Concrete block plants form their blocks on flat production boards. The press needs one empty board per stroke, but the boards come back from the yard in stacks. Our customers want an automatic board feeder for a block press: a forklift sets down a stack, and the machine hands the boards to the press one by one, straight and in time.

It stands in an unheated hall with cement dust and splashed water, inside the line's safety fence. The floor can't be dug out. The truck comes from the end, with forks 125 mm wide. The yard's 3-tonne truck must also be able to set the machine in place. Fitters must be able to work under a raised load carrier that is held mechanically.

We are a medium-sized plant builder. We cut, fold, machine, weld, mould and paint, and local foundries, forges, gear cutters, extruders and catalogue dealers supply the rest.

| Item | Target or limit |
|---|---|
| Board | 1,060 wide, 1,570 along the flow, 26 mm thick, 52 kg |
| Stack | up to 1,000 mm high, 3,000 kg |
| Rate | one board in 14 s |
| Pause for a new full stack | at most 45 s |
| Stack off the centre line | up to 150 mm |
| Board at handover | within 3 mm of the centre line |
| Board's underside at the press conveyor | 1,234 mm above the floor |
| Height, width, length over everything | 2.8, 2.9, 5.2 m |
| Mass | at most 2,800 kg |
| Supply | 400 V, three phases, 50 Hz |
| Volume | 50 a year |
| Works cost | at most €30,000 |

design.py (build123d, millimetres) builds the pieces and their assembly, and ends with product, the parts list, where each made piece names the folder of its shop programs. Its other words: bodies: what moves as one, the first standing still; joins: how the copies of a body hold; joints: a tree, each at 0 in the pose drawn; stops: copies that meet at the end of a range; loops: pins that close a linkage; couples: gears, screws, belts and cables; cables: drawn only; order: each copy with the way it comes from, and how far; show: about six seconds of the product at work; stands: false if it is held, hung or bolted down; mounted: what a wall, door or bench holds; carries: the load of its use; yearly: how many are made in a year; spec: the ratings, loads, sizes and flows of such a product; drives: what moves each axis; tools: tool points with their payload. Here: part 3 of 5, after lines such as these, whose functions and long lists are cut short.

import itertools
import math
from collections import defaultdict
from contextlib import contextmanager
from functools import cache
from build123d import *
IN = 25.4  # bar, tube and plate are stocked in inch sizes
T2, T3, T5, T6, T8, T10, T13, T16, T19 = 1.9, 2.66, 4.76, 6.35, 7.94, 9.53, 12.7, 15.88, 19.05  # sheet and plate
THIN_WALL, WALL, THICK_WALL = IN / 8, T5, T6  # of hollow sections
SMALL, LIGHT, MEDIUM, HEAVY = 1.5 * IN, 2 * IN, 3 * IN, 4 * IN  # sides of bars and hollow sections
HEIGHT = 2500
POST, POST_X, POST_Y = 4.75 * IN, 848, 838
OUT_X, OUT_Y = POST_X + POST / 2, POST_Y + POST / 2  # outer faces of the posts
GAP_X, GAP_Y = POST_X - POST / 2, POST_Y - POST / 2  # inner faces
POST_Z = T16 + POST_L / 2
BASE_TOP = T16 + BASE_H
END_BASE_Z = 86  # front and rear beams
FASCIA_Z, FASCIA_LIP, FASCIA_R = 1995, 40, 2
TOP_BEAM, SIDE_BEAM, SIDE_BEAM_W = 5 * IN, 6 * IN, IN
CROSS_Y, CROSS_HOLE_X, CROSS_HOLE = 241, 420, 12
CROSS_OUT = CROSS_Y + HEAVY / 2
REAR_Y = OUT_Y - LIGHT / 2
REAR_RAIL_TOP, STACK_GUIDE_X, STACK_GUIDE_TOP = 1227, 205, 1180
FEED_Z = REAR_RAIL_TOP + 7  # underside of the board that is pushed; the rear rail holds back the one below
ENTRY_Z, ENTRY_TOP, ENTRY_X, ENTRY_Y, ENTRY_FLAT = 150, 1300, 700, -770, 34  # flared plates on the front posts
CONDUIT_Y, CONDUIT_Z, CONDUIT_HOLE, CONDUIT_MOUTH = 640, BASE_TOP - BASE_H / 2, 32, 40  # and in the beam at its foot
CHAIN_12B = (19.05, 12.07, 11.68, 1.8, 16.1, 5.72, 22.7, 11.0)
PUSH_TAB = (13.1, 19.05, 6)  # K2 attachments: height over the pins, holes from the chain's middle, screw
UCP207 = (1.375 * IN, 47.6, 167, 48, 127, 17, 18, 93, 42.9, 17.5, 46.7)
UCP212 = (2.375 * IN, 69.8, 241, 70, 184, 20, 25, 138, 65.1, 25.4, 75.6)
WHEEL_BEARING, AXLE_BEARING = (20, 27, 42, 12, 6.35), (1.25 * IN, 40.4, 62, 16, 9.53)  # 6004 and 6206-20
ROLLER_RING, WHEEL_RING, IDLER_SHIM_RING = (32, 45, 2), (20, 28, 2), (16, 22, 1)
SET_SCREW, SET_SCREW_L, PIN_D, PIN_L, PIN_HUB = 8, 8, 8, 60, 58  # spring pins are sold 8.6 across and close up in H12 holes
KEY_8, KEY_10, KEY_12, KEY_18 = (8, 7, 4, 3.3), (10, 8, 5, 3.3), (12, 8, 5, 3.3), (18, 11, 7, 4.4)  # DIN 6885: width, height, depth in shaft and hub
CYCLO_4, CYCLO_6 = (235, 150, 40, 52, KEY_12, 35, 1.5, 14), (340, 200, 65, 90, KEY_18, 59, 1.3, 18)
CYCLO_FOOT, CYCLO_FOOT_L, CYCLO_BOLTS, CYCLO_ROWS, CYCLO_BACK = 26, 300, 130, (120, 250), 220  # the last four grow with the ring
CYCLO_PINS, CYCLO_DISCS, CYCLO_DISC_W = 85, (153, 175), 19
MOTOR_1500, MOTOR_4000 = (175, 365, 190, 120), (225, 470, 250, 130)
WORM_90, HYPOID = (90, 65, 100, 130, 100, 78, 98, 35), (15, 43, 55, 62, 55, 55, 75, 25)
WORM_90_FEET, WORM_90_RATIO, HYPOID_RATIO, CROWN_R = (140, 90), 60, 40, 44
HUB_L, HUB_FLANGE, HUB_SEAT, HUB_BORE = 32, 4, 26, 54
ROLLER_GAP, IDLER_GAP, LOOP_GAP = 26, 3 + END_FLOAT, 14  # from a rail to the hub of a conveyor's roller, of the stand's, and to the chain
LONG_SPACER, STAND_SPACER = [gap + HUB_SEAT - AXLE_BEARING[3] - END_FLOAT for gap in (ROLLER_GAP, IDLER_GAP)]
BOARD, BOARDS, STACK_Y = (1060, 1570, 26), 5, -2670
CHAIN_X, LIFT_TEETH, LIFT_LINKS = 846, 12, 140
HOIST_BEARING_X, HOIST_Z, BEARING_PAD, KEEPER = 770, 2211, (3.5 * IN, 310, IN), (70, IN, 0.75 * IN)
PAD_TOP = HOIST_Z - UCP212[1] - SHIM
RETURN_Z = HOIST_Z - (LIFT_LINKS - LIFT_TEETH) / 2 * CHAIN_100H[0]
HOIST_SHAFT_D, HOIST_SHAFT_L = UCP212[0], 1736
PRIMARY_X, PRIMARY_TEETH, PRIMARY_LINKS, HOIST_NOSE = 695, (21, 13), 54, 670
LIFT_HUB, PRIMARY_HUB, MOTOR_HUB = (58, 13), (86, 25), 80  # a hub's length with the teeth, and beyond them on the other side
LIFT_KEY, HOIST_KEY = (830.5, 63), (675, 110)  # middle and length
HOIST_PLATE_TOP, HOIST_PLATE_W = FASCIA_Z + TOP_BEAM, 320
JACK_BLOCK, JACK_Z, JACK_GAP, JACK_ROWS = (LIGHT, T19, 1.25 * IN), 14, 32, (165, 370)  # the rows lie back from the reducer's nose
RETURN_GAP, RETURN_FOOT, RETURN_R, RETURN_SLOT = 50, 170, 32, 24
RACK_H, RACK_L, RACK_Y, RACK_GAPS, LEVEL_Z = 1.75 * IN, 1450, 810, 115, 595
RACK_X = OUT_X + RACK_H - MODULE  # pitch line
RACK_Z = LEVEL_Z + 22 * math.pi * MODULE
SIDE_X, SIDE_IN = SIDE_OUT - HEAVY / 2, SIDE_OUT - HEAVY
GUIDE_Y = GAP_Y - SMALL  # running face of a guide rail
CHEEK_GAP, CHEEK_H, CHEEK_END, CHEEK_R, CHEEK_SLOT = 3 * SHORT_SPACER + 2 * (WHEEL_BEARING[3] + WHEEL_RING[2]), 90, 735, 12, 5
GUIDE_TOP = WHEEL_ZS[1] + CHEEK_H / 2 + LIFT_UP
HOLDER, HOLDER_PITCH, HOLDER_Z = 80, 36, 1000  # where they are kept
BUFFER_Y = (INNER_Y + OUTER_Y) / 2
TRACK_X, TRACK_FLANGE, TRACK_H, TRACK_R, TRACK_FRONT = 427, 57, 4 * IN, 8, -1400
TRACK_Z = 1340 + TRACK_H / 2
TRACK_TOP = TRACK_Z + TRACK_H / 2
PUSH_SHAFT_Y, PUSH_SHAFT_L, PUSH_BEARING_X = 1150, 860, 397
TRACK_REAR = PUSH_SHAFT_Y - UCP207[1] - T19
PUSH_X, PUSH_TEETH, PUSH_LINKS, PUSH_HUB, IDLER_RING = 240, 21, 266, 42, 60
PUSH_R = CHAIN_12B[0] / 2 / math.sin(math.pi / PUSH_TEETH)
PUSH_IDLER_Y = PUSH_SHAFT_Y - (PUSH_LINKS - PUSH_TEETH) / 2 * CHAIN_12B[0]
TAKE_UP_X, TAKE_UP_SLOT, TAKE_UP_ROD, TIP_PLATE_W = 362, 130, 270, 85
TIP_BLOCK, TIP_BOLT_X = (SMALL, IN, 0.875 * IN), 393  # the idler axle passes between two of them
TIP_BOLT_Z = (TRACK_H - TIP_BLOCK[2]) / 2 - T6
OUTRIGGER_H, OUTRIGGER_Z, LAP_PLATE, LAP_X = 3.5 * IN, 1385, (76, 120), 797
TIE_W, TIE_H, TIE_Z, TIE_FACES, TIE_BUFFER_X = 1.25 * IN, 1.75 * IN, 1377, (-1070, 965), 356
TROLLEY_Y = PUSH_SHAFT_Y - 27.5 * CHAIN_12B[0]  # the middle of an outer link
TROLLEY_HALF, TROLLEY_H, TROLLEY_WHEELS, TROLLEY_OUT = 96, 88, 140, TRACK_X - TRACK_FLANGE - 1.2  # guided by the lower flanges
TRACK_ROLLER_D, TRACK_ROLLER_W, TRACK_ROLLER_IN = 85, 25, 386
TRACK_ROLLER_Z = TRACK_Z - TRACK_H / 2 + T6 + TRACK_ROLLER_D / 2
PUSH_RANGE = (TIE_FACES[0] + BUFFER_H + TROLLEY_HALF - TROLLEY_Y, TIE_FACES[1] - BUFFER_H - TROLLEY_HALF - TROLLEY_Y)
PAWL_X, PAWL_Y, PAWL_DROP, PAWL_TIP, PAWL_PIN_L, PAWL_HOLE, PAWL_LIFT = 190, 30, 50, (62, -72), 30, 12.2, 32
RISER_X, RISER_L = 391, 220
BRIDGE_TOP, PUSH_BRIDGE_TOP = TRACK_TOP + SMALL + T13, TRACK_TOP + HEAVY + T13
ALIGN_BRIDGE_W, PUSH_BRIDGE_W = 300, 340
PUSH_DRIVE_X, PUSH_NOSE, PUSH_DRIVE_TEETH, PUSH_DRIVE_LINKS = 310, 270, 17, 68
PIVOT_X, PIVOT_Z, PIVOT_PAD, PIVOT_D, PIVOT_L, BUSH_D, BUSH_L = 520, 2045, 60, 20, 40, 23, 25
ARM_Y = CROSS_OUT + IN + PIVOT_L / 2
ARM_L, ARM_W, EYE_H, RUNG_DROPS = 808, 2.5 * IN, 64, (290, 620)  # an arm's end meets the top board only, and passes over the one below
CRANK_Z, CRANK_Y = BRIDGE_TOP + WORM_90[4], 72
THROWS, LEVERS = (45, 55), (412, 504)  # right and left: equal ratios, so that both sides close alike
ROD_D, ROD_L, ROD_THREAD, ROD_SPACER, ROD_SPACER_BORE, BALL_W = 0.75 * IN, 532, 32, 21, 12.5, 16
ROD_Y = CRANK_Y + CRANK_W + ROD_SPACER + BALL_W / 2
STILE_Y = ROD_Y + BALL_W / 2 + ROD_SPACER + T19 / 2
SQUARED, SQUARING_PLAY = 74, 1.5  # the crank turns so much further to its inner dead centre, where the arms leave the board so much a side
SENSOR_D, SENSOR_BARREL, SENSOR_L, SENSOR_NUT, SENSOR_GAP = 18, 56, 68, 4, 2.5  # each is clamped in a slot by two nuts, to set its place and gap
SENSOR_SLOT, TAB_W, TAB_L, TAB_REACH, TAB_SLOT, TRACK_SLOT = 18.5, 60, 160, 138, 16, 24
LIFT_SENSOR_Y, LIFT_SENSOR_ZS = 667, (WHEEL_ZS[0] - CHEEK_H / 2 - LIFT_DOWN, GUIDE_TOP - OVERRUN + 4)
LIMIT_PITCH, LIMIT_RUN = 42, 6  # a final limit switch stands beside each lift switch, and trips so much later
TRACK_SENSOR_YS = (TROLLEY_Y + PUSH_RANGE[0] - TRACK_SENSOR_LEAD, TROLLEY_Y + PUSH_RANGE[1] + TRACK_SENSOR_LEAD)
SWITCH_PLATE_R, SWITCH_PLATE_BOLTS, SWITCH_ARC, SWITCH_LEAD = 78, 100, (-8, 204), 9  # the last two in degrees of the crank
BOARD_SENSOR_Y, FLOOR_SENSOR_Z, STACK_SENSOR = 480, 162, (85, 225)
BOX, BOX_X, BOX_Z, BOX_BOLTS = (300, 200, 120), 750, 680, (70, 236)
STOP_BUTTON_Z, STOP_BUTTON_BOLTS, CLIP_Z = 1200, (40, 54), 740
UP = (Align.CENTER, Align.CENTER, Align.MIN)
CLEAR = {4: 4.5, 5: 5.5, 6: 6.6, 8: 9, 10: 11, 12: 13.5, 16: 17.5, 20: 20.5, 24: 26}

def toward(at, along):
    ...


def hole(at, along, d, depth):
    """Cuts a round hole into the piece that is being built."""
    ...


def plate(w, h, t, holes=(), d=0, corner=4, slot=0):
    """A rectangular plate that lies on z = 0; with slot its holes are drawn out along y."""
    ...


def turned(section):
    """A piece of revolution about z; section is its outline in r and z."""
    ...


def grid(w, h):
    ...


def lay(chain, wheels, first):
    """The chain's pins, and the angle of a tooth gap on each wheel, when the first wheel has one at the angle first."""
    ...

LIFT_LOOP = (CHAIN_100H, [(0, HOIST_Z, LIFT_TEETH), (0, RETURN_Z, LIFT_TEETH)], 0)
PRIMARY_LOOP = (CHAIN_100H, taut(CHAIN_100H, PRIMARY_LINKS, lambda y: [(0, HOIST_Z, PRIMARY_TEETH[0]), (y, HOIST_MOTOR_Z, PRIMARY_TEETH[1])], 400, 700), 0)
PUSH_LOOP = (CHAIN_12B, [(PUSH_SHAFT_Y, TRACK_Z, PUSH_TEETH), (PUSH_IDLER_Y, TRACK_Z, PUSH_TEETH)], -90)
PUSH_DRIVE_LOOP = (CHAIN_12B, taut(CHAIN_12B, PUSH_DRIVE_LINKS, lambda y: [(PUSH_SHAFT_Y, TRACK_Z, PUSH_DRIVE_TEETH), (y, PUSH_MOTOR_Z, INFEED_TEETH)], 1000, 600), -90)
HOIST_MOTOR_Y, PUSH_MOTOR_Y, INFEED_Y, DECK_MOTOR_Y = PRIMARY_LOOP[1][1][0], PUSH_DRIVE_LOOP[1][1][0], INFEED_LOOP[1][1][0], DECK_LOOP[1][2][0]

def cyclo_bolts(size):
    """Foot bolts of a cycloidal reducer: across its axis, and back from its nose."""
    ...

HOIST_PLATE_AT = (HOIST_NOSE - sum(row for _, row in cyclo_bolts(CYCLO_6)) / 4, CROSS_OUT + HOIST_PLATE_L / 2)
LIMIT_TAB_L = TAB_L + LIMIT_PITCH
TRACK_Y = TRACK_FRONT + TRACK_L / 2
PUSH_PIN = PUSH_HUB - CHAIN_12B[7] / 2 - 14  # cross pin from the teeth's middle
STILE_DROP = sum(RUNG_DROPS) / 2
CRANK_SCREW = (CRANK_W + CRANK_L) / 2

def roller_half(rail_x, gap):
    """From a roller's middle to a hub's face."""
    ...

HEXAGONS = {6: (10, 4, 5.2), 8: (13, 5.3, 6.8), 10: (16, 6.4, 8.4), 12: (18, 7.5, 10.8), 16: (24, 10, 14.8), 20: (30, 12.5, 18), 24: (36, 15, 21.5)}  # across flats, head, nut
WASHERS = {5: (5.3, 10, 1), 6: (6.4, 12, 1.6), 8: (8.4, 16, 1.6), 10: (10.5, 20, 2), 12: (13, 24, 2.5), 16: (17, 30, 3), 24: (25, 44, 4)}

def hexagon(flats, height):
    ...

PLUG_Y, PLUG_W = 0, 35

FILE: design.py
def make_terminal_lid():
    with BuildPart() as lid:
        with Locations((0, 0, BOX[2])):
            add(plate(BOX[0], BOX[1], 4, corner=8))
            with Locations(*grid(BOX[0] - 16, BOX[1] - 16)):
                Cylinder(4, 6, align=UP)  # lid screws
    return lid.part


def make_terminal_rail():
    with BuildPart() as rail:  # 50 screw terminals on a DIN rail
        with Locations((0, 0, T10)):
            Box(BOX[0] - 30, 35, 8, align=UP)
            with GridLocations(5.2, 0, 50, 1):
                Box(4.8, 48, 92, align=UP)
    return rail.part


@cache
def gland(thread, bore, flats, height):
    with BuildPart() as body:
        add(turned([(0, -9), (thread / 2, -9), (thread / 2, 0), (0.47 * flats, 0), (0.47 * flats, 0.8 * height), (0.36 * flats, height), (0, height)]))
        add(hexagon(flats, 6))
        hole((0, 0, -9), (0, 0, 1), bore, height + 9)
    return body.part


def bulkhead_plug(size):
    w, (_, h, rows, pins) = PLUG_W, size
    with BuildPart() as plug:  # pins and earth in a keyed housing
        add(plate(w + 8, h + 28, 5))
        add(plate(w + 6, h + 8, 29))
        with Locations((0, 0, 10)):
            add(plate(w, h, 19, corner=2), mode=Mode.SUBTRACT)
            with GridLocations(24 / rows, 6.7, rows, pins):
                Cylinder(2.5 / rows, 16, align=UP)
            with Locations((w / 2, h / 4)):
                Box(4, 6, 19, align=UP)
    return plug.part


STATION, STATION_H, STATION_BASE, STATION_WALL = 68, 53, 27, 2.5


def make_stop_base():
    with BuildPart() as base:
        add(plate(STATION, STATION, STATION_BASE, grid(*STOP_BUTTON_BOLTS), CLEAR[4], 5))
        with Locations((0, 0, STATION_WALL)):
            add(plate(STATION - 2 * STATION_WALL, STATION - 2 * STATION_WALL, STATION_BASE, corner=2.5), mode=Mode.SUBTRACT)
        hole((0, -STATION / 2, STATION_BASE / 2), (0, 1, 0), 20, STATION_WALL)
    return base.part


def make_stop_lid():
    with BuildPart() as lid:
        with Locations((0, 0, STATION_BASE)):
            add(plate(STATION, STATION, STATION_H - STATION_BASE, corner=5))
            Box(30, 30, 18, align=(Align.CENTER, Align.CENTER, Align.MAX))  # the two contacts
    return lid.part


def make_stop_button():
    with BuildPart() as button:
        add(turned([(r, STATION_H + z) for r, z in ((0, 0), (14.5, 0), (14.5, 11), (9, 11), (9, 20), (20, 20), (20, 39), (0, 39))]))
        fillet(button.edges().group_by(Axis.Z)[-1], 8)
    return button.part


@cache
def grommet(d):
    r, t = d / 2, THICK_WALL
    return turned([(r - 4, -t - 2), (r + 2, -t - 2), (r + 2, -t), (r, -t), (r, 0), (r + 4, 0), (r + 4, 2), (r - 4, 2)])


# A P-clip holds each end of the deck's hanging cable, which runs along y
CLIP_D, CLIP_W, CLIP_T, CLIP_LINER, CLIP_BEND, CLIP_REACH, CLIP_END, CLIP_RUN, CLIP_ARC, CLIP_WIDE = 9, 12, 0.8, 1.5, 1.5, 13, 19, 5.03, 283, 14.4
CLIP_RISE, CLIP_FOOT = CLIP_D / 2 + CLIP_LINER + CLIP_T, 2 * CLIP_T + 0.2
CLIP_X, CLIP_Y = GAP_X - CLIP_RISE, POST_Y - CLIP_REACH  # the cable in the post's clip


def make_clip_band():
    r, bend, upper = CLIP_RISE - CLIP_T / 2, CLIP_BEND + CLIP_T / 2, CLIP_FOOT - CLIP_T / 2
    fall = math.degrees(math.asin((CLIP_RISE - upper - bend) / (r + bend)))
    knee = (r + bend) * math.cos(math.radians(fall))
    with BuildPart() as band:
        with BuildLine(Plane.XZ) as path:
            Line((CLIP_END, CLIP_T / 2), (0, CLIP_T / 2))
            CenterArc((0, CLIP_RISE), r, -90, -270 - fall)
            CenterArc((knee, upper + bend), bend, 180 - fall, 90 + fall)
            Line((knee, upper), (CLIP_END, upper))
        with BuildSketch(Plane(origin=(CLIP_END, 0, CLIP_T / 2), x_dir=(0, 1, 0), z_dir=(-1, 0, 0))):
            Rectangle(CLIP_W, CLIP_T)
        sweep(path=path.line)
        with Locations((CLIP_REACH, 0)):
            Cylinder(WASHERS[5][0] / 2, 10, mode=Mode.SUBTRACT)
        fillet(band.edges().filter_by(Axis.Z).group_by(Axis.X)[-1], 0.4 * CLIP_W)
    return band.part


def make_clip_liner():
    with BuildPart() as liner:
        with BuildSketch(Plane.YZ) as channel:  # it grips the band's edges
            with Locations((0, (CLIP_T + CLIP_LINER - 0.8) / 2)):
                Rectangle(CLIP_WIDE, CLIP_T + CLIP_LINER + 0.8)
            with Locations((0, CLIP_T / 2)):
                Rectangle(CLIP_W + 0.1, CLIP_T + 0.1, mode=Mode.SUBTRACT)
            with Locations((0, -0.5)):
                Rectangle(CLIP_W - 4, 1.2, mode=Mode.SUBTRACT)
        extrude(amount=CLIP_RUN)
        revolve(channel.sketch, axis=Axis((0, 0, CLIP_RISE), (0, 1, 0)), revolution_arc=CLIP_ARC)
        split(bisect_by=Plane.XY)  # the screw presses the lips flat on the post
    return liner.part


LUG_T, LUG_BARREL, LUG_BORE, LUG_FROM, LUG_TO = 1.7, 5.5, 3.8, 10, 18


@cache
def make_earth_lug():
    with BuildPart() as lug:  # its wire leaves along +x
        Cylinder(5, LUG_T, align=UP)
        Box(LUG_FROM + 1, LUG_BARREL, LUG_T, align=(Align.MIN, Align.CENTER, Align.MIN))
        with Locations(toward((LUG_FROM, 0, LUG_BARREL / 2), (1, 0, 0))):
            Cylinder(LUG_BARREL / 2, LUG_TO - LUG_FROM, align=UP)
        hole((LUG_FROM, 0, LUG_BARREL / 2), (1, 0, 0), LUG_BORE, LUG_TO - LUG_FROM)
        hole((0, 0, 0), (0, 0, 1), WASHERS[6][0], LUG_T)
    return lug.part


# Layout. Each call of fit() places one copy, gives it to a body, joins it and adds its step of assembly.
# Screws are class 8.8 or better; those without a lock nut are set in thread locker. Each weldment is welded and painted
# on its own before anything is fitted to it, though the order lists its welding where it goes in

X, Y, Z = Vector(1, 0, 0), Vector(0, 1, 0), Vector(0, 0, 1)
HERE, SIDES, SIDE_NAMES = Location(), (1, -1), {1: "right", -1: "left"}
PLACES, BODIES = defaultdict(list), defaultdict(list, frame=[])
JOINS, JOINTS, COUPLES, LOOPS, STOPS, ORDER, MOUNTED = [], [], [], [], [], [], []
BENCH = [(HERE, "frame", ORDER)]  # origin, body and list of steps that are being worked on


def at(origin, z_dir=Z, x_dir=X):
    return Plane(Vector(origin), x_dir=x_dir, z_dir=z_dir).location


def half_turn(side):
    return Rot(0, 0, 90 - 90 * side)


def point(place=HERE):
    return [round(v, 3) for v in (BENCH[-1][0] * place).position]


def heading(way):
    origin = BENCH[-1][0]
    return (origin * Pos(way)).position - origin.position


def listed(vector):
    return [round(v, 4) + 0 for v in vector]


def put(copies, *moves):
    """A step of assembly; moves lead from the copies' place outward."""
    step, steps, moves = {}, BENCH[-1][2], [heading(move) for move in moves]
    if len(moves) == 1:
        step = {"from": listed(moves[0].normalized()), "travel": round(moves[0].length)}
    elif moves:
        step = {"path": [listed(move) for move in moves]}
    steps.append({"put": list(copies), **step})


def copy_of(piece, place=HERE, body=None, **joins):
    PLACES[piece].append(BENCH[-1][0] * place)
    name = f"{piece}-{len(PLACES[piece])}"
    BODIES[body or BENCH[-1][1]].append(name)
    JOINS.extend([name, other, kind] for kind, others in joins.items() for other in others)
    return name


def fit(piece, place=HERE, *moves, body=None, **joins):
    name = copy_of(piece, place, body, **joins)
    put([name], *moves)
    return name


@contextmanager
def within(place=HERE, body=None):
    origin, outer, steps = BENCH[-1]
    BENCH.append((origin * place, body or outer, steps))
    yield
    BENCH.pop()


@contextmanager
def group(name, *moves):
    """What is fitted inside is built aside, and then put in as one."""
    origin, body, steps = BENCH[-1]
    BENCH.append((origin, body, []))
    yield
    steps.append({"group": name, "steps": BENCH.pop()[2]})
    put(["@" + name], *moves)


def hinge(name, on, place, axis, **more):
    JOINTS.append({"name": name, "type": "hinge", "on": on, "moves": name, "at": point(place), "axis": listed(axis), **more})


def screw(piece, seat, head, washed=0, clear=5, then=()):
    """A screw whose head bears at seat and faces the way head; washed is the size of a washer under it."""
    seat = Vector(seat)
    if washed:
        fit(f"Washer M{washed}", toward(seat, head), head * (clear + 5))
        seat += head * WASHERS[washed][2]
    return fit(piece, toward(seat, head), head * (int(piece.split("x")[-1]) + clear), *then)


def fit_lock_nut(d, seat, way):
    """A washer and a nylon-insert nut."""
    fit(f"Washer M{d}", toward(seat, way), way * 30)
    fit(f"Lock nut M{d}", toward(seat + way * WASHERS[d][2], way), way * 32)


def fit_take_up_nuts(seat):
    fit("Nut M12", toward(seat, -Y), Y * -40)
    fit("Thin nut M12", toward(seat - Y * HEXAGONS[12][2], -Y), Y * -30)


def set_screw(bore, z, clear=5):
    return screw("Set screw M8x8", (0, bore / 2 + SET_SCREW_L, z), Y, clear=clear)


def fit_key(piece, d, key, z):
    return fit(piece, at((d / 2 - key[2], 0, z), X, Z), X * 20)


def fit_pillow_block(name, size, place, on, slide):
    with within(place):
        put([copy_of(f"{name} housing", body=on), copy_of(f"{name} ring")], Z * slide)
        set_screw(size[0], size[8] - size[9] - 5)


def bolt_pillow_block(size, place, bolt, d):
    with within(place):
        for x in SIDES:
            screw(bolt, (x * size[4] / 2, size[6] - size[1], 0), Y, d)


def fit_bearing(kind, z, way, seat, outer_body, inner_body):
    """A ball bearing whose lower face lies at z."""
    outer, inner = copy_of(f"{kind} outer ring", Pos(0, 0, z), outer_body, press=[seat]), copy_of(f"{kind} inner ring", Pos(0, 0, z), inner_body)
    put([outer, inner], way * 40)


def wheel_at(x, loop, k, hub=1):
    """The place of a loop's sprocket, with a tooth gap on a roller of the chain."""
    y, z, _ = loop[1][k]
    return at((x, y, z), X * hub, Y.rotate(Axis.X, lay(*loop)[1][k]))


def wind_chain(piece, x, loop, *links):
    name = copy_of(piece, at((x, *loop[1][0][:2]), X, Y))
    BENCH[-1][2].append({"put": [name, *links], "in_place": "wound"})
    return name


def fit_pusher_chain(x):
    """A chain whose K2 link is screwed to the trolley."""
    sides = [at((x, TROLLEY_Y, TRACK_Z - PUSH_R), X, Y) * Rot(0, 90 - 90 * side, 0) for side in SIDES]
    plates = [copy_of("Pusher attachment", side, "pusher") for side in sides]
    chain = wind_chain("Pusher chain", x, PUSH_LOOP, *plates)
    for side, along in itertools.product(sides, SIDES):
        with within(side, "pusher"):
            screw("Cap screw M6x16", (along * CHAIN_12B[0] / 2, PUSH_TAB[0] - CHAIN_12B[3], PUSH_TAB[1]), -Y)
    return chain, plates[0]


def fit_anchor(name, pin, way, underside):
    """An end bolt whose stud points the way way, through a plate. Its nuts level the deck and tension the chain."""
    near = abs(underside + T16 / 2 - pin.Z) - T16 / 2
    with within(at(pin, way), "lift"):
        with group(name, Z * -92, X * math.copysign(250, pin.X)):
            anchor = fit("Anchor")
            fit("Nut M24", toward((0, 0, near - WASHERS[24][2]), -Z), Z * 110)
            fit("Washer M24", toward((0, 0, near), -Z), Z * 90)
        fit("Washer M24", Pos(0, 0, near + T16), Z * 70)
        fit("Nut M24", Pos(0, 0, near + T16 + WASHERS[24][2]), Z * 70)
    return anchor


def chain_couple(follows, drive, wheels, chain, **more):
    COUPLES.append({"follows": follows, "drive": drive, "between": list(wheels), "belt": chain, **more})


def unit_couple(follows, drive, ratio, parts):
    COUPLES.append({"follows": follows, "drive": drive, "ratio": ratio, "between": list(parts), "unit": True})

def fit_cyclo_drive(name, kind, size, motor, loop, x, nose, wheel, wheel_length, *moves, hub=1):
    """A cycloidal geared motor with its sprocket on the loop's second wheel; its output turns as the joint name."""
    way, k, ratio, throw = math.copysign(1, x - nose), size[0] / CYCLO_4[0], size[5], size[6]
    case = at((nose, *loop[1][1][:2]), X * -way, Y * way)
    turn = -way * (lay(*loop)[1][1] - 90 + 90 * way)
    back, rotor_turn = Pos(0, 0, CYCLO_BACK * k), Rot(0, 0, -ratio * turn)
    with group(f"{name} drive", *moves), within(case):
        parts = [copy_of(f"{kind} reducer case"), copy_of(f"{kind} reducer output", Rot(0, 0, turn), name), copy_of(f"{kind} motor housing", back),
                 copy_of(f"{kind} motor rotor", back * rotor_turn, f"{name} rotor"), copy_of(f"{kind} motor cowl", back)]
        hinge(name, "frame", HERE, -X)
        hinge(f"{name} rotor", "frame", back, -X)
        unit_couple(f"{name} rotor", name, -ratio, (parts[3], parts[1]))
        for n, z in enumerate(CYCLO_DISCS):
            disc, place = f"{name} disc {n + 1}", rotor_turn * Rot(0, 0, 180 * n) * Pos(throw, 0, z * k) * Rot(0, 0, (ratio + 1) * turn)
            parts.append(copy_of(f"{kind} reducer disc", place, disc))
            hinge(disc, f"{name} rotor", place, -X)
            unit_couple(disc, name, ratio + 1, (parts[-1], parts[1]))
        if motor is MOTOR_4000:
            parts += [copy_of("Brake", back), copy_of("Brake disc", back, f"{name} rotor"), copy_of("Encoder", back)]
        put(parts)
        with within(Rot(0, 0, turn) * Pos(0, 0, -abs(x - nose)) * Rot(90 - 90 * hub, 0, 0), name):
            driver = fit(wheel, HERE, Z * hub * -(size[3] + 20))
            set_screw(size[2], wheel_length / 2)
    return parts[2:4], driver, case


def cyclo_feet(size, case):
    return [(case * Pos(side, size[1] - CYCLO_FOOT, row)).position for side, row in cyclo_bolts(size)]


def fit_angle_drive(name, kind, gear, size, ratio, on, turn, terminals):
    """A right-angle geared motor about the present origin; its output turns as the joint name."""
    face = at((size[0], size[6], 0), Y, terminals)
    parts = [copy_of(f"{kind} {gear} case", body=on), copy_of(f"{kind} {gear} output", Rot(0, 0, turn), name), copy_of(f"{kind} motor housing", face, on),
             copy_of(f"{kind} motor rotor", face, f"{name} rotor"), copy_of(f"{kind} motor cowl", face, on)]
    hinge(f"{name} rotor", on, face, heading(Y))
    unit_couple(f"{name} rotor", name, ratio, (parts[3], parts[1]))
    return parts


def fit_roller(kind, n, on, y, z, rail_x, seats, driven=True):
    """A roller, built on its axle, which then drops into the slots of seats."""
    gap, spacer, length = (IDLER_GAP, "Stand spacer", STAND_SPACER) if kind == "Stand" else (ROLLER_GAP, "Long spacer", LONG_SPACER)
    name, end, width, shift = f"{kind.lower()} roller {n + 1}", roller_half(rail_x, gap), AXLE_BEARING[3], ROLLER_RING[2] / 2
    with group(name, Z * 120), within(at((shift, y, z), X, Z), name):
        hinge(name, on, HERE, -X)
        shell, hubs = fit(f"{kind} roller tube"), {}
        for side in SIDES:
            hubs[side] = fit("Roller hub", at((0, 0, side * end), Z * side), Z * side * 40, weld=[shell])
        for side in SIDES:
            fit_bearing("Axle bearing", side * (end - HUB_SEAT + width / 2) - width / 2, Z * side, hubs[side], name, on)
        wheel = driven and fit("Roller sprocket", Pos(0, 0, rail_x - LOOP_GAP - shift), Z * 50, press=[hubs[1]])
        fit(f"{kind} axle", at((0, 0, -shift), Z, Y), Z * (2 * rail_x + 40), body=on, rests=seats)
        for side in SIDES:
            fit(spacer, Pos(0, 0, side * (end - HUB_SEAT + width + length / 2)), Z * side * 70, body=on)
        fit("Roller shim ring", Pos(0, 0, HUB_SEAT - end - width - length - shift), Z * -30, body=on)
    return wheel


def fit_guard(kind, corner, strip, screws, head):
    """A chain guard on the rail whose inner top edge has its middle at corner; strip and screws are measured from there."""
    with within(Pos(corner)):
        with group(f"{kind.lower()} guard", Z * 120):
            guard = fit(f"{kind} guard")
            fit(f"{kind} wear strip", Pos(strip), Z * -20, glue=[guard])
        for seat in screws:
            screw("Button screw M6x10", seat, head)


def fit_clip(place):
    with within(place):
        put([copy_of("Clip band"), copy_of("Clip liner")], Z * 30)
        screw("Cap screw M5x8", (CLIP_REACH, 0, CLIP_FOOT), Z, 5)


SENSOR_SEATS, SENSOR_PLACES = {}, {}


def fit_sensor_tab(name, kind, seat, face, ahead, reach, onto, tab="Sensor tab", length=TAB_L):
    """A tab that reaches the way reach from its weld; its sensor looks the way face and stands out by ahead from seat."""
    SENSOR_SEATS[name] = kind, toward(seat, -face), ahead, T5
    fit(tab, at(Vector(seat) - reach * (TAB_REACH - length / 2), -face, reach), reach * length, weld=[onto])


def fit_sensor(name, kind, seat, ahead, t):
    SENSOR_PLACES[name] = seat * Pos(0, 0, -ahead)
    with within(seat):
        fit(kind, Pos(0, 0, -ahead), Z * (ahead + t + 5))
        fit("Sensor nut", Pos(0, 0, t), Z * (SENSOR_L - ahead))
        fit("Sensor nut", Pos(0, 0, -SENSOR_NUT), Z * -(ahead + (60 if kind == "Photo sensor" else 2)))


def fit_earth(seat, out, way):
    """A lug on bare metal under a screw of its own; gives the first two points of its wire."""
    place = at(seat, out, way)
    fit("Earth lug", place, out * 10)
    screw("Bolt M6x10", Vector(seat) + out * LUG_T, out, 6)
    return [(place * Pos(along, 0, LUG_BARREL / 2)).position for along in (LUG_FROM, LUG_TO + 32)]


# The tower is one weldment

CORNERS = [(x, y) for y in (-1, 1) for x in (-1, 1)]
posts, side_bases, end_beams, cross_beams, side_beams, racks, rail_caps, lift_buffers = {}, {}, {}, {}, {}, {}, {}, {}
for x, y in CORNERS:
    foot = fit("Foot", Pos(x * POST_X, y * POST_Y), Z * 30)
    posts[x, y] = fit("Cable post" if x == y == 1 else "Post", Pos(x * POST_X, y * POST_Y, POST_Z), Z * 100, weld=[foot])
    fit("Post cap", Pos(x * POST_X, y * POST_Y, HEIGHT - T5), Z * 30, weld=[posts[x, y]])
    MOUNTED.append(foot)
for x in SIDES:
    ends = [posts[x, -1], posts[x, 1]]
    side_bases[x] = fit("Side base", half_turn(x) * Pos(POST_X, 0, CONDUIT_Z), X * x * 200, weld=ends)
    side_beams[x] = fit("Side beam", Pos(x * (OUT_X - SIDE_BEAM_W / 2), 0, FASCIA_Z + SIDE_BEAM / 2), X * x * 60, weld=ends)
    for y in SIDES:
        fit("Buffer pad", Pos(x * POST_X, y * BUFFER_Y, BASE_TOP), Z * 30, weld=[side_bases[x]])
fit("Front base", Pos(0, -POST_Y, END_BASE_Z), Y * -150, weld=[posts[-1, -1], posts[1, -1]])
rear_base = fit("Rear base", Pos(0, REAR_Y, END_BASE_Z), Y * 80, weld=[posts[-1, 1], posts[1, 1]])
rear_rail = fit("Rear rail", Pos(0, REAR_Y, REAR_RAIL_TOP - HEAVY / 2), Y * 80, weld=[posts[-1, 1], posts[1, 1]])
stack_guides = [fit("Stack guide", Pos(x * STACK_GUIDE_X, REAR_Y - LIGHT, (STACK_GUIDE_TOP + END_BASE_Z - HEAVY / 2) / 2), Y * -80, weld=[rear_base, rear_rail]) for x in SIDES]
for y in SIDES:
    end_beams[y] = fit("End beam", Pos(0, y * REAR_Y, FASCIA_Z + TOP_BEAM / 2), Y * y * 80, weld=[posts[-1, y], posts[1, y]])
    cross_beams[y] = fit("Cross beam", Pos(0, y * CROSS_Y, FASCIA_Z + TOP_BEAM / 2), Z * 200, weld=side_beams.values())
    for x in SIDES:
        fit("Pivot pad", at((x * PIVOT_X, y * CROSS_OUT, PIVOT_Z), Y * y), Y * y * 40, weld=[cross_beams[y]])
hoist_plate = fit("Hoist plate", Pos(*HOIST_PLATE_AT, HOIST_PLATE_TOP - T19), Z * 100, weld=[cross_beams[1], end_beams[1]])
JACKS = {y: Vector(HOIST_NOSE - row, HOIST_MOTOR_Y + y * CYCLO_FOOT_L * CYCLO_6[0] / CYCLO_4[0] / 2, HOIST_PLATE_TOP + JACK_Z) for y, row in zip((-1, 1), JACK_ROWS)}
for y, jack in JACKS.items():
    fit("Jack block", Pos(jack + Y * y * (JACK_GAP + JACK_BLOCK[1] / 2) - Z * JACK_Z), Z * 50, weld=[hoist_plate])
for x in SIDES:
    saddle = fit("Saddle", Pos(x * HOIST_BEARING_X, 0, PAD_TOP - BEARING_PAD[2] - HEAVY / 2), Z * 150, weld=cross_beams.values())
    pad = fit("Bearing pad", Pos(x * HOIST_BEARING_X, 0, PAD_TOP - BEARING_PAD[2]), Z * 50, weld=[saddle])
    fit("Keeper", Pos(x * HOIST_BEARING_X, (UCP212[2] + KEEPER[1]) / 2, PAD_TOP), Z * 30, weld=[pad])
    for y in SIDES:
        fit("Return bracket", at((x * CHAIN_X + y * RETURN_GAP / 2, 0, BASE_TOP), X * y, Y * y), Z * 150, weld=[side_bases[x]])
    fit("Entry guide", at((x * GAP_X, -OUT_Y, (ENTRY_Z + ENTRY_TOP) / 2), Y, X * x), X * -x * 100, weld=[posts[x, -1]])
    fit("Side fascia", half_turn(x) * Pos(OUT_X, 0, FASCIA_Z), X * x * 60, weld=[side_beams[x], posts[x, -1], posts[x, 1]])
for y in SIDES:
    fit("Front fascia", Rot(0, 0, 90 * y) * Pos(OUT_Y, 0, FASCIA_Z), Y * y * 60, weld=[end_beams[y], posts[-1, y], posts[1, y]])
for x, y in CORNERS:
    rail = fit("Guide rail", Pos(x * SIDE_X, y * (GUIDE_Y + SMALL / 2), BASE_TOP), Y * -y * 60, weld=[posts[x, y]])
    rail_caps[x, y] = fit("Rail cap", Pos(x * SIDE_X, y * (GAP_Y - MEDIUM / 2), GUIDE_TOP), Y * -y * 100, weld=[rail, posts[x, y]])
    racks[x, y] = fit("Rack", at((x * RACK_X, y * RACK_Y, RACK_Z), X * x, Z), X * x * 60, weld=[posts[x, y]])
for name, z, later in zip(("lift down", "lift up"), LIFT_SENSOR_ZS, (-LIMIT_RUN, LIMIT_RUN)):  # they see a cheek's edge: with the deck at the floor rollers' height, and past the last board
    ahead = SIDE_X - CHEEK_GAP / 2 - T8 - GAP_X - SENSOR_GAP
    fit_sensor_tab(name, "Proximity switch", (GAP_X, LIFT_SENSOR_Y, z), X, ahead, -Y, posts[1, 1], "Limit tab", LIMIT_TAB_L)
    SENSOR_SEATS[f"{name} limit"] = "Limit switch", toward((GAP_X, LIFT_SENSOR_Y - LIMIT_PITCH, z + later), -X), ahead, T5
holder_place = Pos(-POST_X, OUT_Y + HOLDER / 2, HOLDER_Z)
pin_holder = fit("Pin holder", holder_place, Y * 60, weld=[posts[-1, 1]])

# Transfer frame, welded into the tower

tracks = {}
for x in SIDES:
    outriggers = [fit("Outrigger", Pos(x * (GAP_X + TRACK_X) / 2, y * REAR_Y, OUTRIGGER_Z), Y * y * 80, weld=[posts[x, y]]) for y in SIDES]
    for y, outrigger in zip(SIDES, outriggers):
        fit("Lap plate", at((x * LAP_X, y * OUT_Y, OUTRIGGER_Z), Y * y), Y * y * 30, weld=[outrigger, posts[x, y]])
    tracks[x] = fit("Track" if x > 0 else "Sensor track", Pos(x * TRACK_X, TRACK_Y, TRACK_Z) * Rot(0, 90 - 90 * x, 0), X * -x * 80, weld=outriggers)
for y, face in zip((-1, 1), TIE_FACES):
    fit("Tie", Pos(0, face + y * TIE_W / 2, TIE_Z), Y * y * 500, weld=tracks.values())
for x in SIDES:
    fit("Tail plate", at((x * PUSH_BEARING_X, TRACK_REAR, TRACK_Z), Y), Y * 40, weld=[tracks[x]])
    for z in SIDES:
        fit("Tip block", Pos(x * TIP_BOLT_X, TRACK_FRONT + TIP_BLOCK[1] / 2, TRACK_Z + z * TIP_BOLT_Z), Y * -40, weld=[tracks[x]])
for bridge, riser, y, top in (("Aligner bridge", "Riser", 0, BRIDGE_TOP), ("Pusher bridge", "Tall riser", PUSH_MOTOR_Y, PUSH_BRIDGE_TOP)):
    risers = [fit(riser, Pos(x * RISER_X, y, (TRACK_TOP + top - T13) / 2), Z * 120, weld=[tracks[x]]) for x in SIDES]
    fit(bridge, Pos(0, y, top - T13), Z * 60, weld=risers)
for name, y in zip(("pusher home", "pusher out"), TRACK_SENSOR_YS):  # they see a track roller
    SENSOR_SEATS[name] = "Proximity switch", toward((T6 - TRACK_X, y, TRACK_Z), -X), TRACK_X - T6 - TRACK_ROLLER_IN - TRACK_ROLLER_W - SENSOR_GAP, T6
for x, name in zip(SIDES, ("board at height", "board too high")):  # they look down on the top board while the pusher is at home
    fit_sensor_tab(name, "Photo sensor", (x * (TRACK_X - TAB_REACH), BOARD_SENSOR_Y, TRACK_TOP), -Z, 6, X * -x, tracks[x])
fit_sensor_tab("stack in", "Photo sensor", (STACK_SENSOR[0], REAR_Y - LIGHT / 2, STACK_SENSOR[1]), -Y, 8, -X, stack_guides[0])

# Hoist

hoist_blocks = [at((x * HOIST_BEARING_X, 0, HOIST_Z), X * -x, Y * -x) for x in SIDES]
lift_wheels, lift_idlers = {}, {}
for x in SIDES:
    fit("Hoist shim", Pos(x * HOIST_BEARING_X, 0, PAD_TOP), Z * 30)
with group("hoist shaft", Z * 500), within(body="hoist shaft"):
    hinge("hoist shaft", "frame", Pos(0, 0, HOIST_Z), -X)
    shaft = at((0, 0, HOIST_Z), X, Y)
    fit("Hoist shaft", shaft)
    with within(shaft):
        fit_key("Hoist key", HOIST_SHAFT_D, KEY_18, HOIST_KEY[0])
    with within(wheel_at(PRIMARY_X, PRIMARY_LOOP, 0, -1)):
        primary_wheel = fit("Hoist sprocket", HERE, Z * -270)
        set_screw(HOIST_SHAFT_D, PRIMARY_HUB[0] / 2)
    for x, block in zip(SIDES, hoist_blocks):
        fit_pillow_block("UCP212", UCP212, block, "frame", -150)
        with within(shaft):
            fit_key("Lift key", HOIST_SHAFT_D, KEY_18, x * LIFT_KEY[0])
        with within(wheel_at(x * CHAIN_X, LIFT_LOOP, 0, -x)):
            lift_wheels[x] = fit("Lift sprocket", HERE, Z * -80)
            set_screw(HOIST_SHAFT_D, LIFT_HUB[0] / 2)
for block in hoist_blocks:
    bolt_pillow_block(UCP212, block, "Bolt M16x50", 16)
for y, jack in JACKS.items():  # class 10.9; their heads bear on opposite corners of the reducer's foot
    fit("Thin nut M12", toward(jack + Y * y * JACK_GAP, Y * -y), Y * -y * 15)
    screw("Bolt M12x60" if y < 0 else "Bolt M12x45", jack + Y * y * HEXAGONS[12][1], Y * -y)
hoist_motor, hoist_driver, case = fit_cyclo_drive("hoist gear", "Large", CYCLO_6, MOTOR_4000, PRIMARY_LOOP, PRIMARY_X, HOIST_NOSE, "Hoist motor sprocket", MOTOR_HUB, Z * 500, hub=-1)
for seat in cyclo_feet(CYCLO_6, case):
    screw("Bolt M16x80", seat - Z * (CYCLO_FOOT + T19), -Z, 16, clear=125)  # head down, to leave the way free for an arm's pivot screw
    fit_lock_nut(16, seat, Z)
chain_couple("hoist gear", "hoist shaft", (hoist_driver, primary_wheel), wind_chain("Hoist chain", PRIMARY_X, PRIMARY_LOOP))
for x in SIDES:
    name, idler = f"{SIDE_NAMES[x]} lift idler", wheel_at(x * CHAIN_X, LIFT_LOOP, 1, x)
    hinge(name, "frame", idler, -X)
    lift_idlers[x] = copy_of("Lift idler", idler, name)
    put([lift_idlers[x], copy_of("Lift idler ring", idler)], Z * 150)
    for side in SIDES:
        fit("Idler shim ring", idler * Pos(0, 0, side * (RETURN_GAP - IDLER_SHIM_RING[2]) / 2), Z * 150)
    screw("Bolt M16x80", (x * (CHAIN_X - RETURN_GAP / 2 - T8), 0, RETURN_Z), X * -x, clear=40)
    fit("Nut M16", toward((x * (CHAIN_X + RETURN_GAP / 2 + T8), 0, RETURN_Z), X * x), X * x * 30)
    for y in SIDES:
        lift_buffers[x, y] = fit("Buffer", Pos(x * POST_X, y * BUFFER_Y, BASE_TOP + T13), Z * 40)

# Pusher

with within(Pos(0, TROLLEY_Y, TRACK_Z), "pusher"):
    trolley_sides = {}
    for x, y in CORNERS:
        name, place = f"track roller {CORNERS.index((x, y)) + 1}", at((x * TRACK_ROLLER_IN, y * TROLLEY_WHEELS / 2, TRACK_ROLLER_Z - TRACK_Z), X * x, Y)
        hinge(name, "pusher", place, -X)
        put([copy_of("Track roller", place, name), copy_of("Track roller hub", place)], X * -x * 60, Z * -200)
    with group("trolley", Z * -300):
        beam = fit("Trolley beam")
        for x in SIDES:
            trolley_sides[x] = fit("Trolley side", at((x * (TROLLEY_OUT - T10), 0, (TROLLEY_H - TRACK_H) / 2), X * x, Y * x), X * x * 30, weld=[beam])
            fit("Chain block", Pos(x * PUSH_X, 0, PUSH_TAB[0] - PUSH_R), Z * -60, weld=[beam])
            name, pivot = f"{SIDE_NAMES[x]} pawl", Vector(x * PAWL_X, PAWL_Y, -LIGHT / 2 - PAWL_DROP)
            for shift in (-PAWL_PIN_L / 2, PAWL_PIN_L / 2 - T8):
                fit("Pawl lug", at(pivot + X * shift, X, Y), Z * -80, weld=[beam])
            pawl = fit("Pawl", at(pivot, X, Y), Z * -130, body=name)
            hinge(name, "pusher", Pos(pivot), X, range=[0, PAWL_LIFT])
            STOPS += [{"joint": name, "at": angle, "between": [pawl, beam]} for angle in (0, PAWL_LIFT)]
            fit("Pawl pin", toward(pivot + X * x * PAWL_PIN_L / 2, X * -x), X * -x * 60)
            fit("Lock nut M10", toward(pivot + X * x * PAWL_PIN_L / 2, X * x), X * x * 18, Y * 60)
    for x, y in CORNERS:
        screw("Bolt M16x45", (x * (TROLLEY_OUT - T10), y * TROLLEY_WHEELS / 2, TRACK_ROLLER_Z - TRACK_Z), X * -x)
    JOINTS.append({"name": "pusher", "type": "slide", "on": "frame", "moves": "pusher", "at": point(), "axis": [0, 1, 0], "range": list(PUSH_RANGE)})
for y, face, end in zip((-1, 1), TIE_FACES, PUSH_RANGE):
    for x in SIDES:
        buffer = fit("Buffer", toward((x * TIE_BUFFER_X, face, TIE_Z), Y * -y), Y * -y * 40, X * -x * 80)
    STOPS.append({"joint": "pusher", "at": end, "between": [trolley_sides[x], buffer]})

push_blocks = [at((x * PUSH_BEARING_X, PUSH_SHAFT_Y, TRACK_Z), X * x, Z * -x) for x in SIDES]
push_wheels, push_idlers = {}, {}
with group("pusher shaft", Y * 150), within(body="pusher shaft"):
    hinge("pusher shaft", "frame", Pos(0, PUSH_SHAFT_Y, TRACK_Z), -X)
    shaft = fit("Pusher shaft", wheel_at(0, PUSH_LOOP, 0))
    for x, wheel in ((-PUSH_X, "Pusher sprocket"), (PUSH_X, "Pusher sprocket"), (PUSH_DRIVE_X, "Pusher drive sprocket")):
        with within(wheel_at(x, PUSH_LOOP, 0, -math.copysign(1, x))):
            push_wheels[x] = fit(wheel, HERE, Z * -240)
            fit("Spring pin", at((0, 0, PUSH_PIN), X, Z), X * 70, press=[shaft, push_wheels[x]])
    for block in push_blocks:
        fit_pillow_block("UCP207", UCP207, block, "frame", 70)
for block in push_blocks:
    bolt_pillow_block(UCP207, block, "Bolt M16x40", 16)
with group("idler axle", Y * -300):
    fit("Idler axle", at((0, PUSH_IDLER_Y, TRACK_Z), X, Y))
    fit("Idler sleeve", at((0, PUSH_IDLER_Y, TRACK_Z), X, Y), X * 650)
    for x in SIDES:
        name = f"{SIDE_NAMES[x]} pusher idler"
        with within(wheel_at(x * PUSH_X, PUSH_LOOP, 1, -x)):
            hinge(name, "frame", HERE, -X)
            push_idlers[x] = copy_of("Pusher idler", body=name)
            put([push_idlers[x], copy_of("Pusher idler ring", Rot(0, 180, 0))], Z * -220)
            set_screw(UCP207[0], 5 - IDLER_RING / 2)
for x in SIDES:
    fit("Idler shim ring", toward((x * (TRACK_X - T6 - IDLER_SHIM_RING[2] / 2), PUSH_IDLER_Y, TRACK_Z), X), Y * -300)
    screw("Bolt M16x35", (x * TRACK_X, PUSH_IDLER_Y, TRACK_Z), X * x, 16)
    fit("Tip plate", at((x * (TRACK_X - TIP_PLATE_W / 2), TRACK_FRONT, TRACK_Z), -Y, X * x), Y * -30)
    for z in SIDES:
        screw("Bolt M10x30", (x * TIP_BOLT_X, TRACK_FRONT - T10, TRACK_Z + z * TIP_BOLT_Z), -Y)
    screw("Take-up rod M12x270", (x * TAKE_UP_X, TRACK_FRONT - 30, TRACK_Z), -Y)
    fit_take_up_nuts(Vector(x * TAKE_UP_X, TRACK_FRONT - T10, TRACK_Z))
push_motor, push_driver, push_case = fit_cyclo_drive("pusher gear", "Small", CYCLO_4, MOTOR_1500, PUSH_DRIVE_LOOP, PUSH_DRIVE_X, PUSH_NOSE, "Motor sprocket", PUSH_HUB, Z * 5, Y * 600)
for seat in cyclo_feet(CYCLO_4, push_case):
    screw("Bolt M12x60", seat, Z, 12)
    fit_lock_nut(12, seat - Z * (CYCLO_FOOT + T13), -Z)
chain_couple("pusher gear", "pusher shaft", (push_driver, push_wheels[PUSH_DRIVE_X]), wind_chain("Pusher drive chain", PUSH_DRIVE_X, PUSH_DRIVE_LOOP))
for x in SIDES:
    chain, link = fit_pusher_chain(x * PUSH_X)
    chain_couple(f"{SIDE_NAMES[x]} pusher idler", "pusher shaft", (push_idlers[x], push_wheels[x * PUSH_X]), chain)
# The second of this pair is no wheel but the chain's K2 link, which moves with the trolley
chain_couple("pusher shaft", "pusher", (push_wheels[-PUSH_X], link), chain, ratio=-360 / PUSH_TEETH / CHAIN_12B[0])

# Aligner. The crank turns one way, half a turn at a time. At its inner dead centre the arms' inner faces just square the top board, so that no late
# stop can close them further; at the outer one they take a stack that lies as far aside as the entry guides allow.

CRANK, THROW, LEVER = Vector(0, 0, CRANK_Z), dict(zip(SIDES, THROWS)), dict(zip(SIDES, LEVERS))


def arm_place(x, splay):
    return half_turn(x) * Pos(PIVOT_X, 0, PIVOT_Z) * Rot(0, -splay, 0)


BOARD_EDGE = Vector(BOARD[0] / 2 + SQUARING_PLAY - PIVOT_X, PIVOT_Z - FEED_Z - BOARD[2])  # the top board's upper edge: out and down from a pivot
CLOSED_SPLAY = math.degrees(math.atan2(BOARD_EDGE.X, BOARD_EDGE.Y) + math.asin(ARM_W / 2 / BOARD_EDGE.length))
CLOSED_REACH = {x: (arm_place(x, CLOSED_SPLAY) * Pos(0, 0, -LEVER[x])).position - CRANK for x in SIDES}  # from the crank to each lever's pin
CRANK_WAY = (CLOSED_REACH[-1] - CLOSED_REACH[1]).normalized().rotate(Axis.Y, -SQUARED)
CRANK_ANGLE = math.degrees(math.atan2(CRANK_WAY.Z, CRANK_WAY.X))


def arm_splay(x):
    pin, span = CRANK + CRANK_WAY * x * THROW[x] - Vector(x * PIVOT_X, 0, PIVOT_Z), CLOSED_REACH[x].length + THROW[x]
    return math.degrees(math.atan2(x * pin.X, -pin.Z) + math.acos((LEVER[x] ** 2 + pin.length ** 2 - span ** 2) / (2 * LEVER[x] * pin.length)))


ARM_PLACES = {x: arm_place(x, arm_splay(x)) for x in SIDES}
LEVER_PINS = {x: (ARM_PLACES[x] * Pos(0, -ROD_Y, -LEVER[x])).position for x in SIDES}
aligner_case = at(CRANK, -Y)
with group("aligner drive", Z * 5, Y * -1600):
    with within(aligner_case):
        aligner_parts = fit_angle_drive("aligner", "Aligner", "worm", WORM_90, WORM_90_RATIO, "frame", CRANK_ANGLE, X)
        put(aligner_parts)
        hinge("aligner", "frame", HERE, Y)
    for x in SIDES:
        with within(at((0, -x * CRANK_Y, CRANK_Z), Y * -x, CRANK_WAY), "aligner"):
            fit("Crank", HERE, Z * 40)
            fit("Set screw M8x8", toward((0, WORM_90[7] / 2 + SET_SCREW_L, CRANK_SCREW), Y), Y * 20)
for x, y in grid(*WORM_90_FEET):
    screw("Bolt M12x30", (x, y, BRIDGE_TOP - T13), -Z)
for x, throw in zip(SIDES, THROWS):
    arm, rod = f"{SIDE_NAMES[x]} arm", f"{SIDE_NAMES[x]} rod"
    with within(ARM_PLACES[x], arm):
        hinge(arm, "frame", HERE, Y * x)
        with group(arm, Z * -150, X * 500):
            arms = [fit("Arm", Pos(0, ARM_Y, -(ARM_L + EYE_H / 2) / 2))]
            rungs = [fit("Rung", Pos(0, 0, -drop), X * 60, weld=arms) for drop in RUNG_DROPS]
            arms.append(fit("Arm", Pos(0, -ARM_Y, -(ARM_L + EYE_H / 2) / 2), Y * -60, weld=rungs))
            fit("Stile", Pos(0, -STILE_Y, -STILE_DROP), X * 80, weld=rungs)
            for y, onto in zip(SIDES, arms):
                eye = fit("Arm eye", Pos(0, y * ARM_Y, 0), Z * 80, weld=[onto])
                fit("Bush", at((0, y * ARM_Y - BUSH_L / 2, 0), Y, -X), Y * y * 50, press=[eye])  # its joint lies on the unloaded side
        for y in SIDES:
            fit("Pivot screw", toward((0, y * (CROSS_OUT + IN), 0), Y * y), Y * y * 80, body="frame")
    pins, out = (Vector(0, -x * ROD_Y, CRANK_Z) + CRANK_WAY * x * throw, LEVER_PINS[x]), Y * -x
    along = (pins[1] - pins[0]).normalized()
    hinge(rod, "aligner", Pos(pins[0]), Y)
    LOOPS.append({"between": [rod, arm], "at": listed(pins[1]), "axis": [0, 1, 0]})
    with group(rod, along * 700), within(body=rod):
        middle = (pins[0] + pins[1]) / 2
        fit("Rod", toward(middle, along))
        for pin, way, holder in zip(pins, (-along, along), ("aligner", arm)):
            with group(f"{rod} end on the {holder}", way * 40):
                put([copy_of("Rod end", at(pin, Y, -way)), copy_of("Rod end ball", at(pin, Y, -way), holder)])
                fit("Thin nut M12", toward(middle + way * ROD_L / 2, way), way * -40)
    for pin, way, away, holder, bolt in zip(pins, (out, -out), (-along, along), ("aligner", arm), ("Bolt M12x50", "Bolt M12x55")):
        with within(body=holder):
            fit("Rod spacer", toward(pin - way * (BALL_W + ROD_SPACER) / 2, way), X * math.copysign(260, away.X))
            screw(bolt, pin + way * BALL_W / 2, way)
with group("crank switches", Y * 80):  # they see the head of the rear crank pin come up to each dead centre
    fit("Switch plate", at((0, ALIGN_BRIDGE_W / 2 + T5, CRANK_Z), -Y))
    for name, angle in (("arms open", SQUARED - 180 - SWITCH_LEAD), ("board squared", SQUARED - SWITCH_LEAD)):
        seat = Vector(0, ALIGN_BRIDGE_W / 2, CRANK_Z) - CRANK_WAY.rotate(Axis.Y, angle) * THROWS[1]
        fit_sensor(name, "Proximity switch", toward(seat, Y), seat.Y - ROD_Y - BALL_W / 2 - HEXAGONS[12][1] - SENSOR_GAP, T5)
for x in SIDES:
    screw("Bolt M6x16", (x * SWITCH_PLATE_BOLTS / 2, ALIGN_BRIDGE_W / 2 + T5, BRIDGE_TOP - T13 / 2), Y)

# Carriage

cheeks, buffer_bars = defaultdict(list), {}
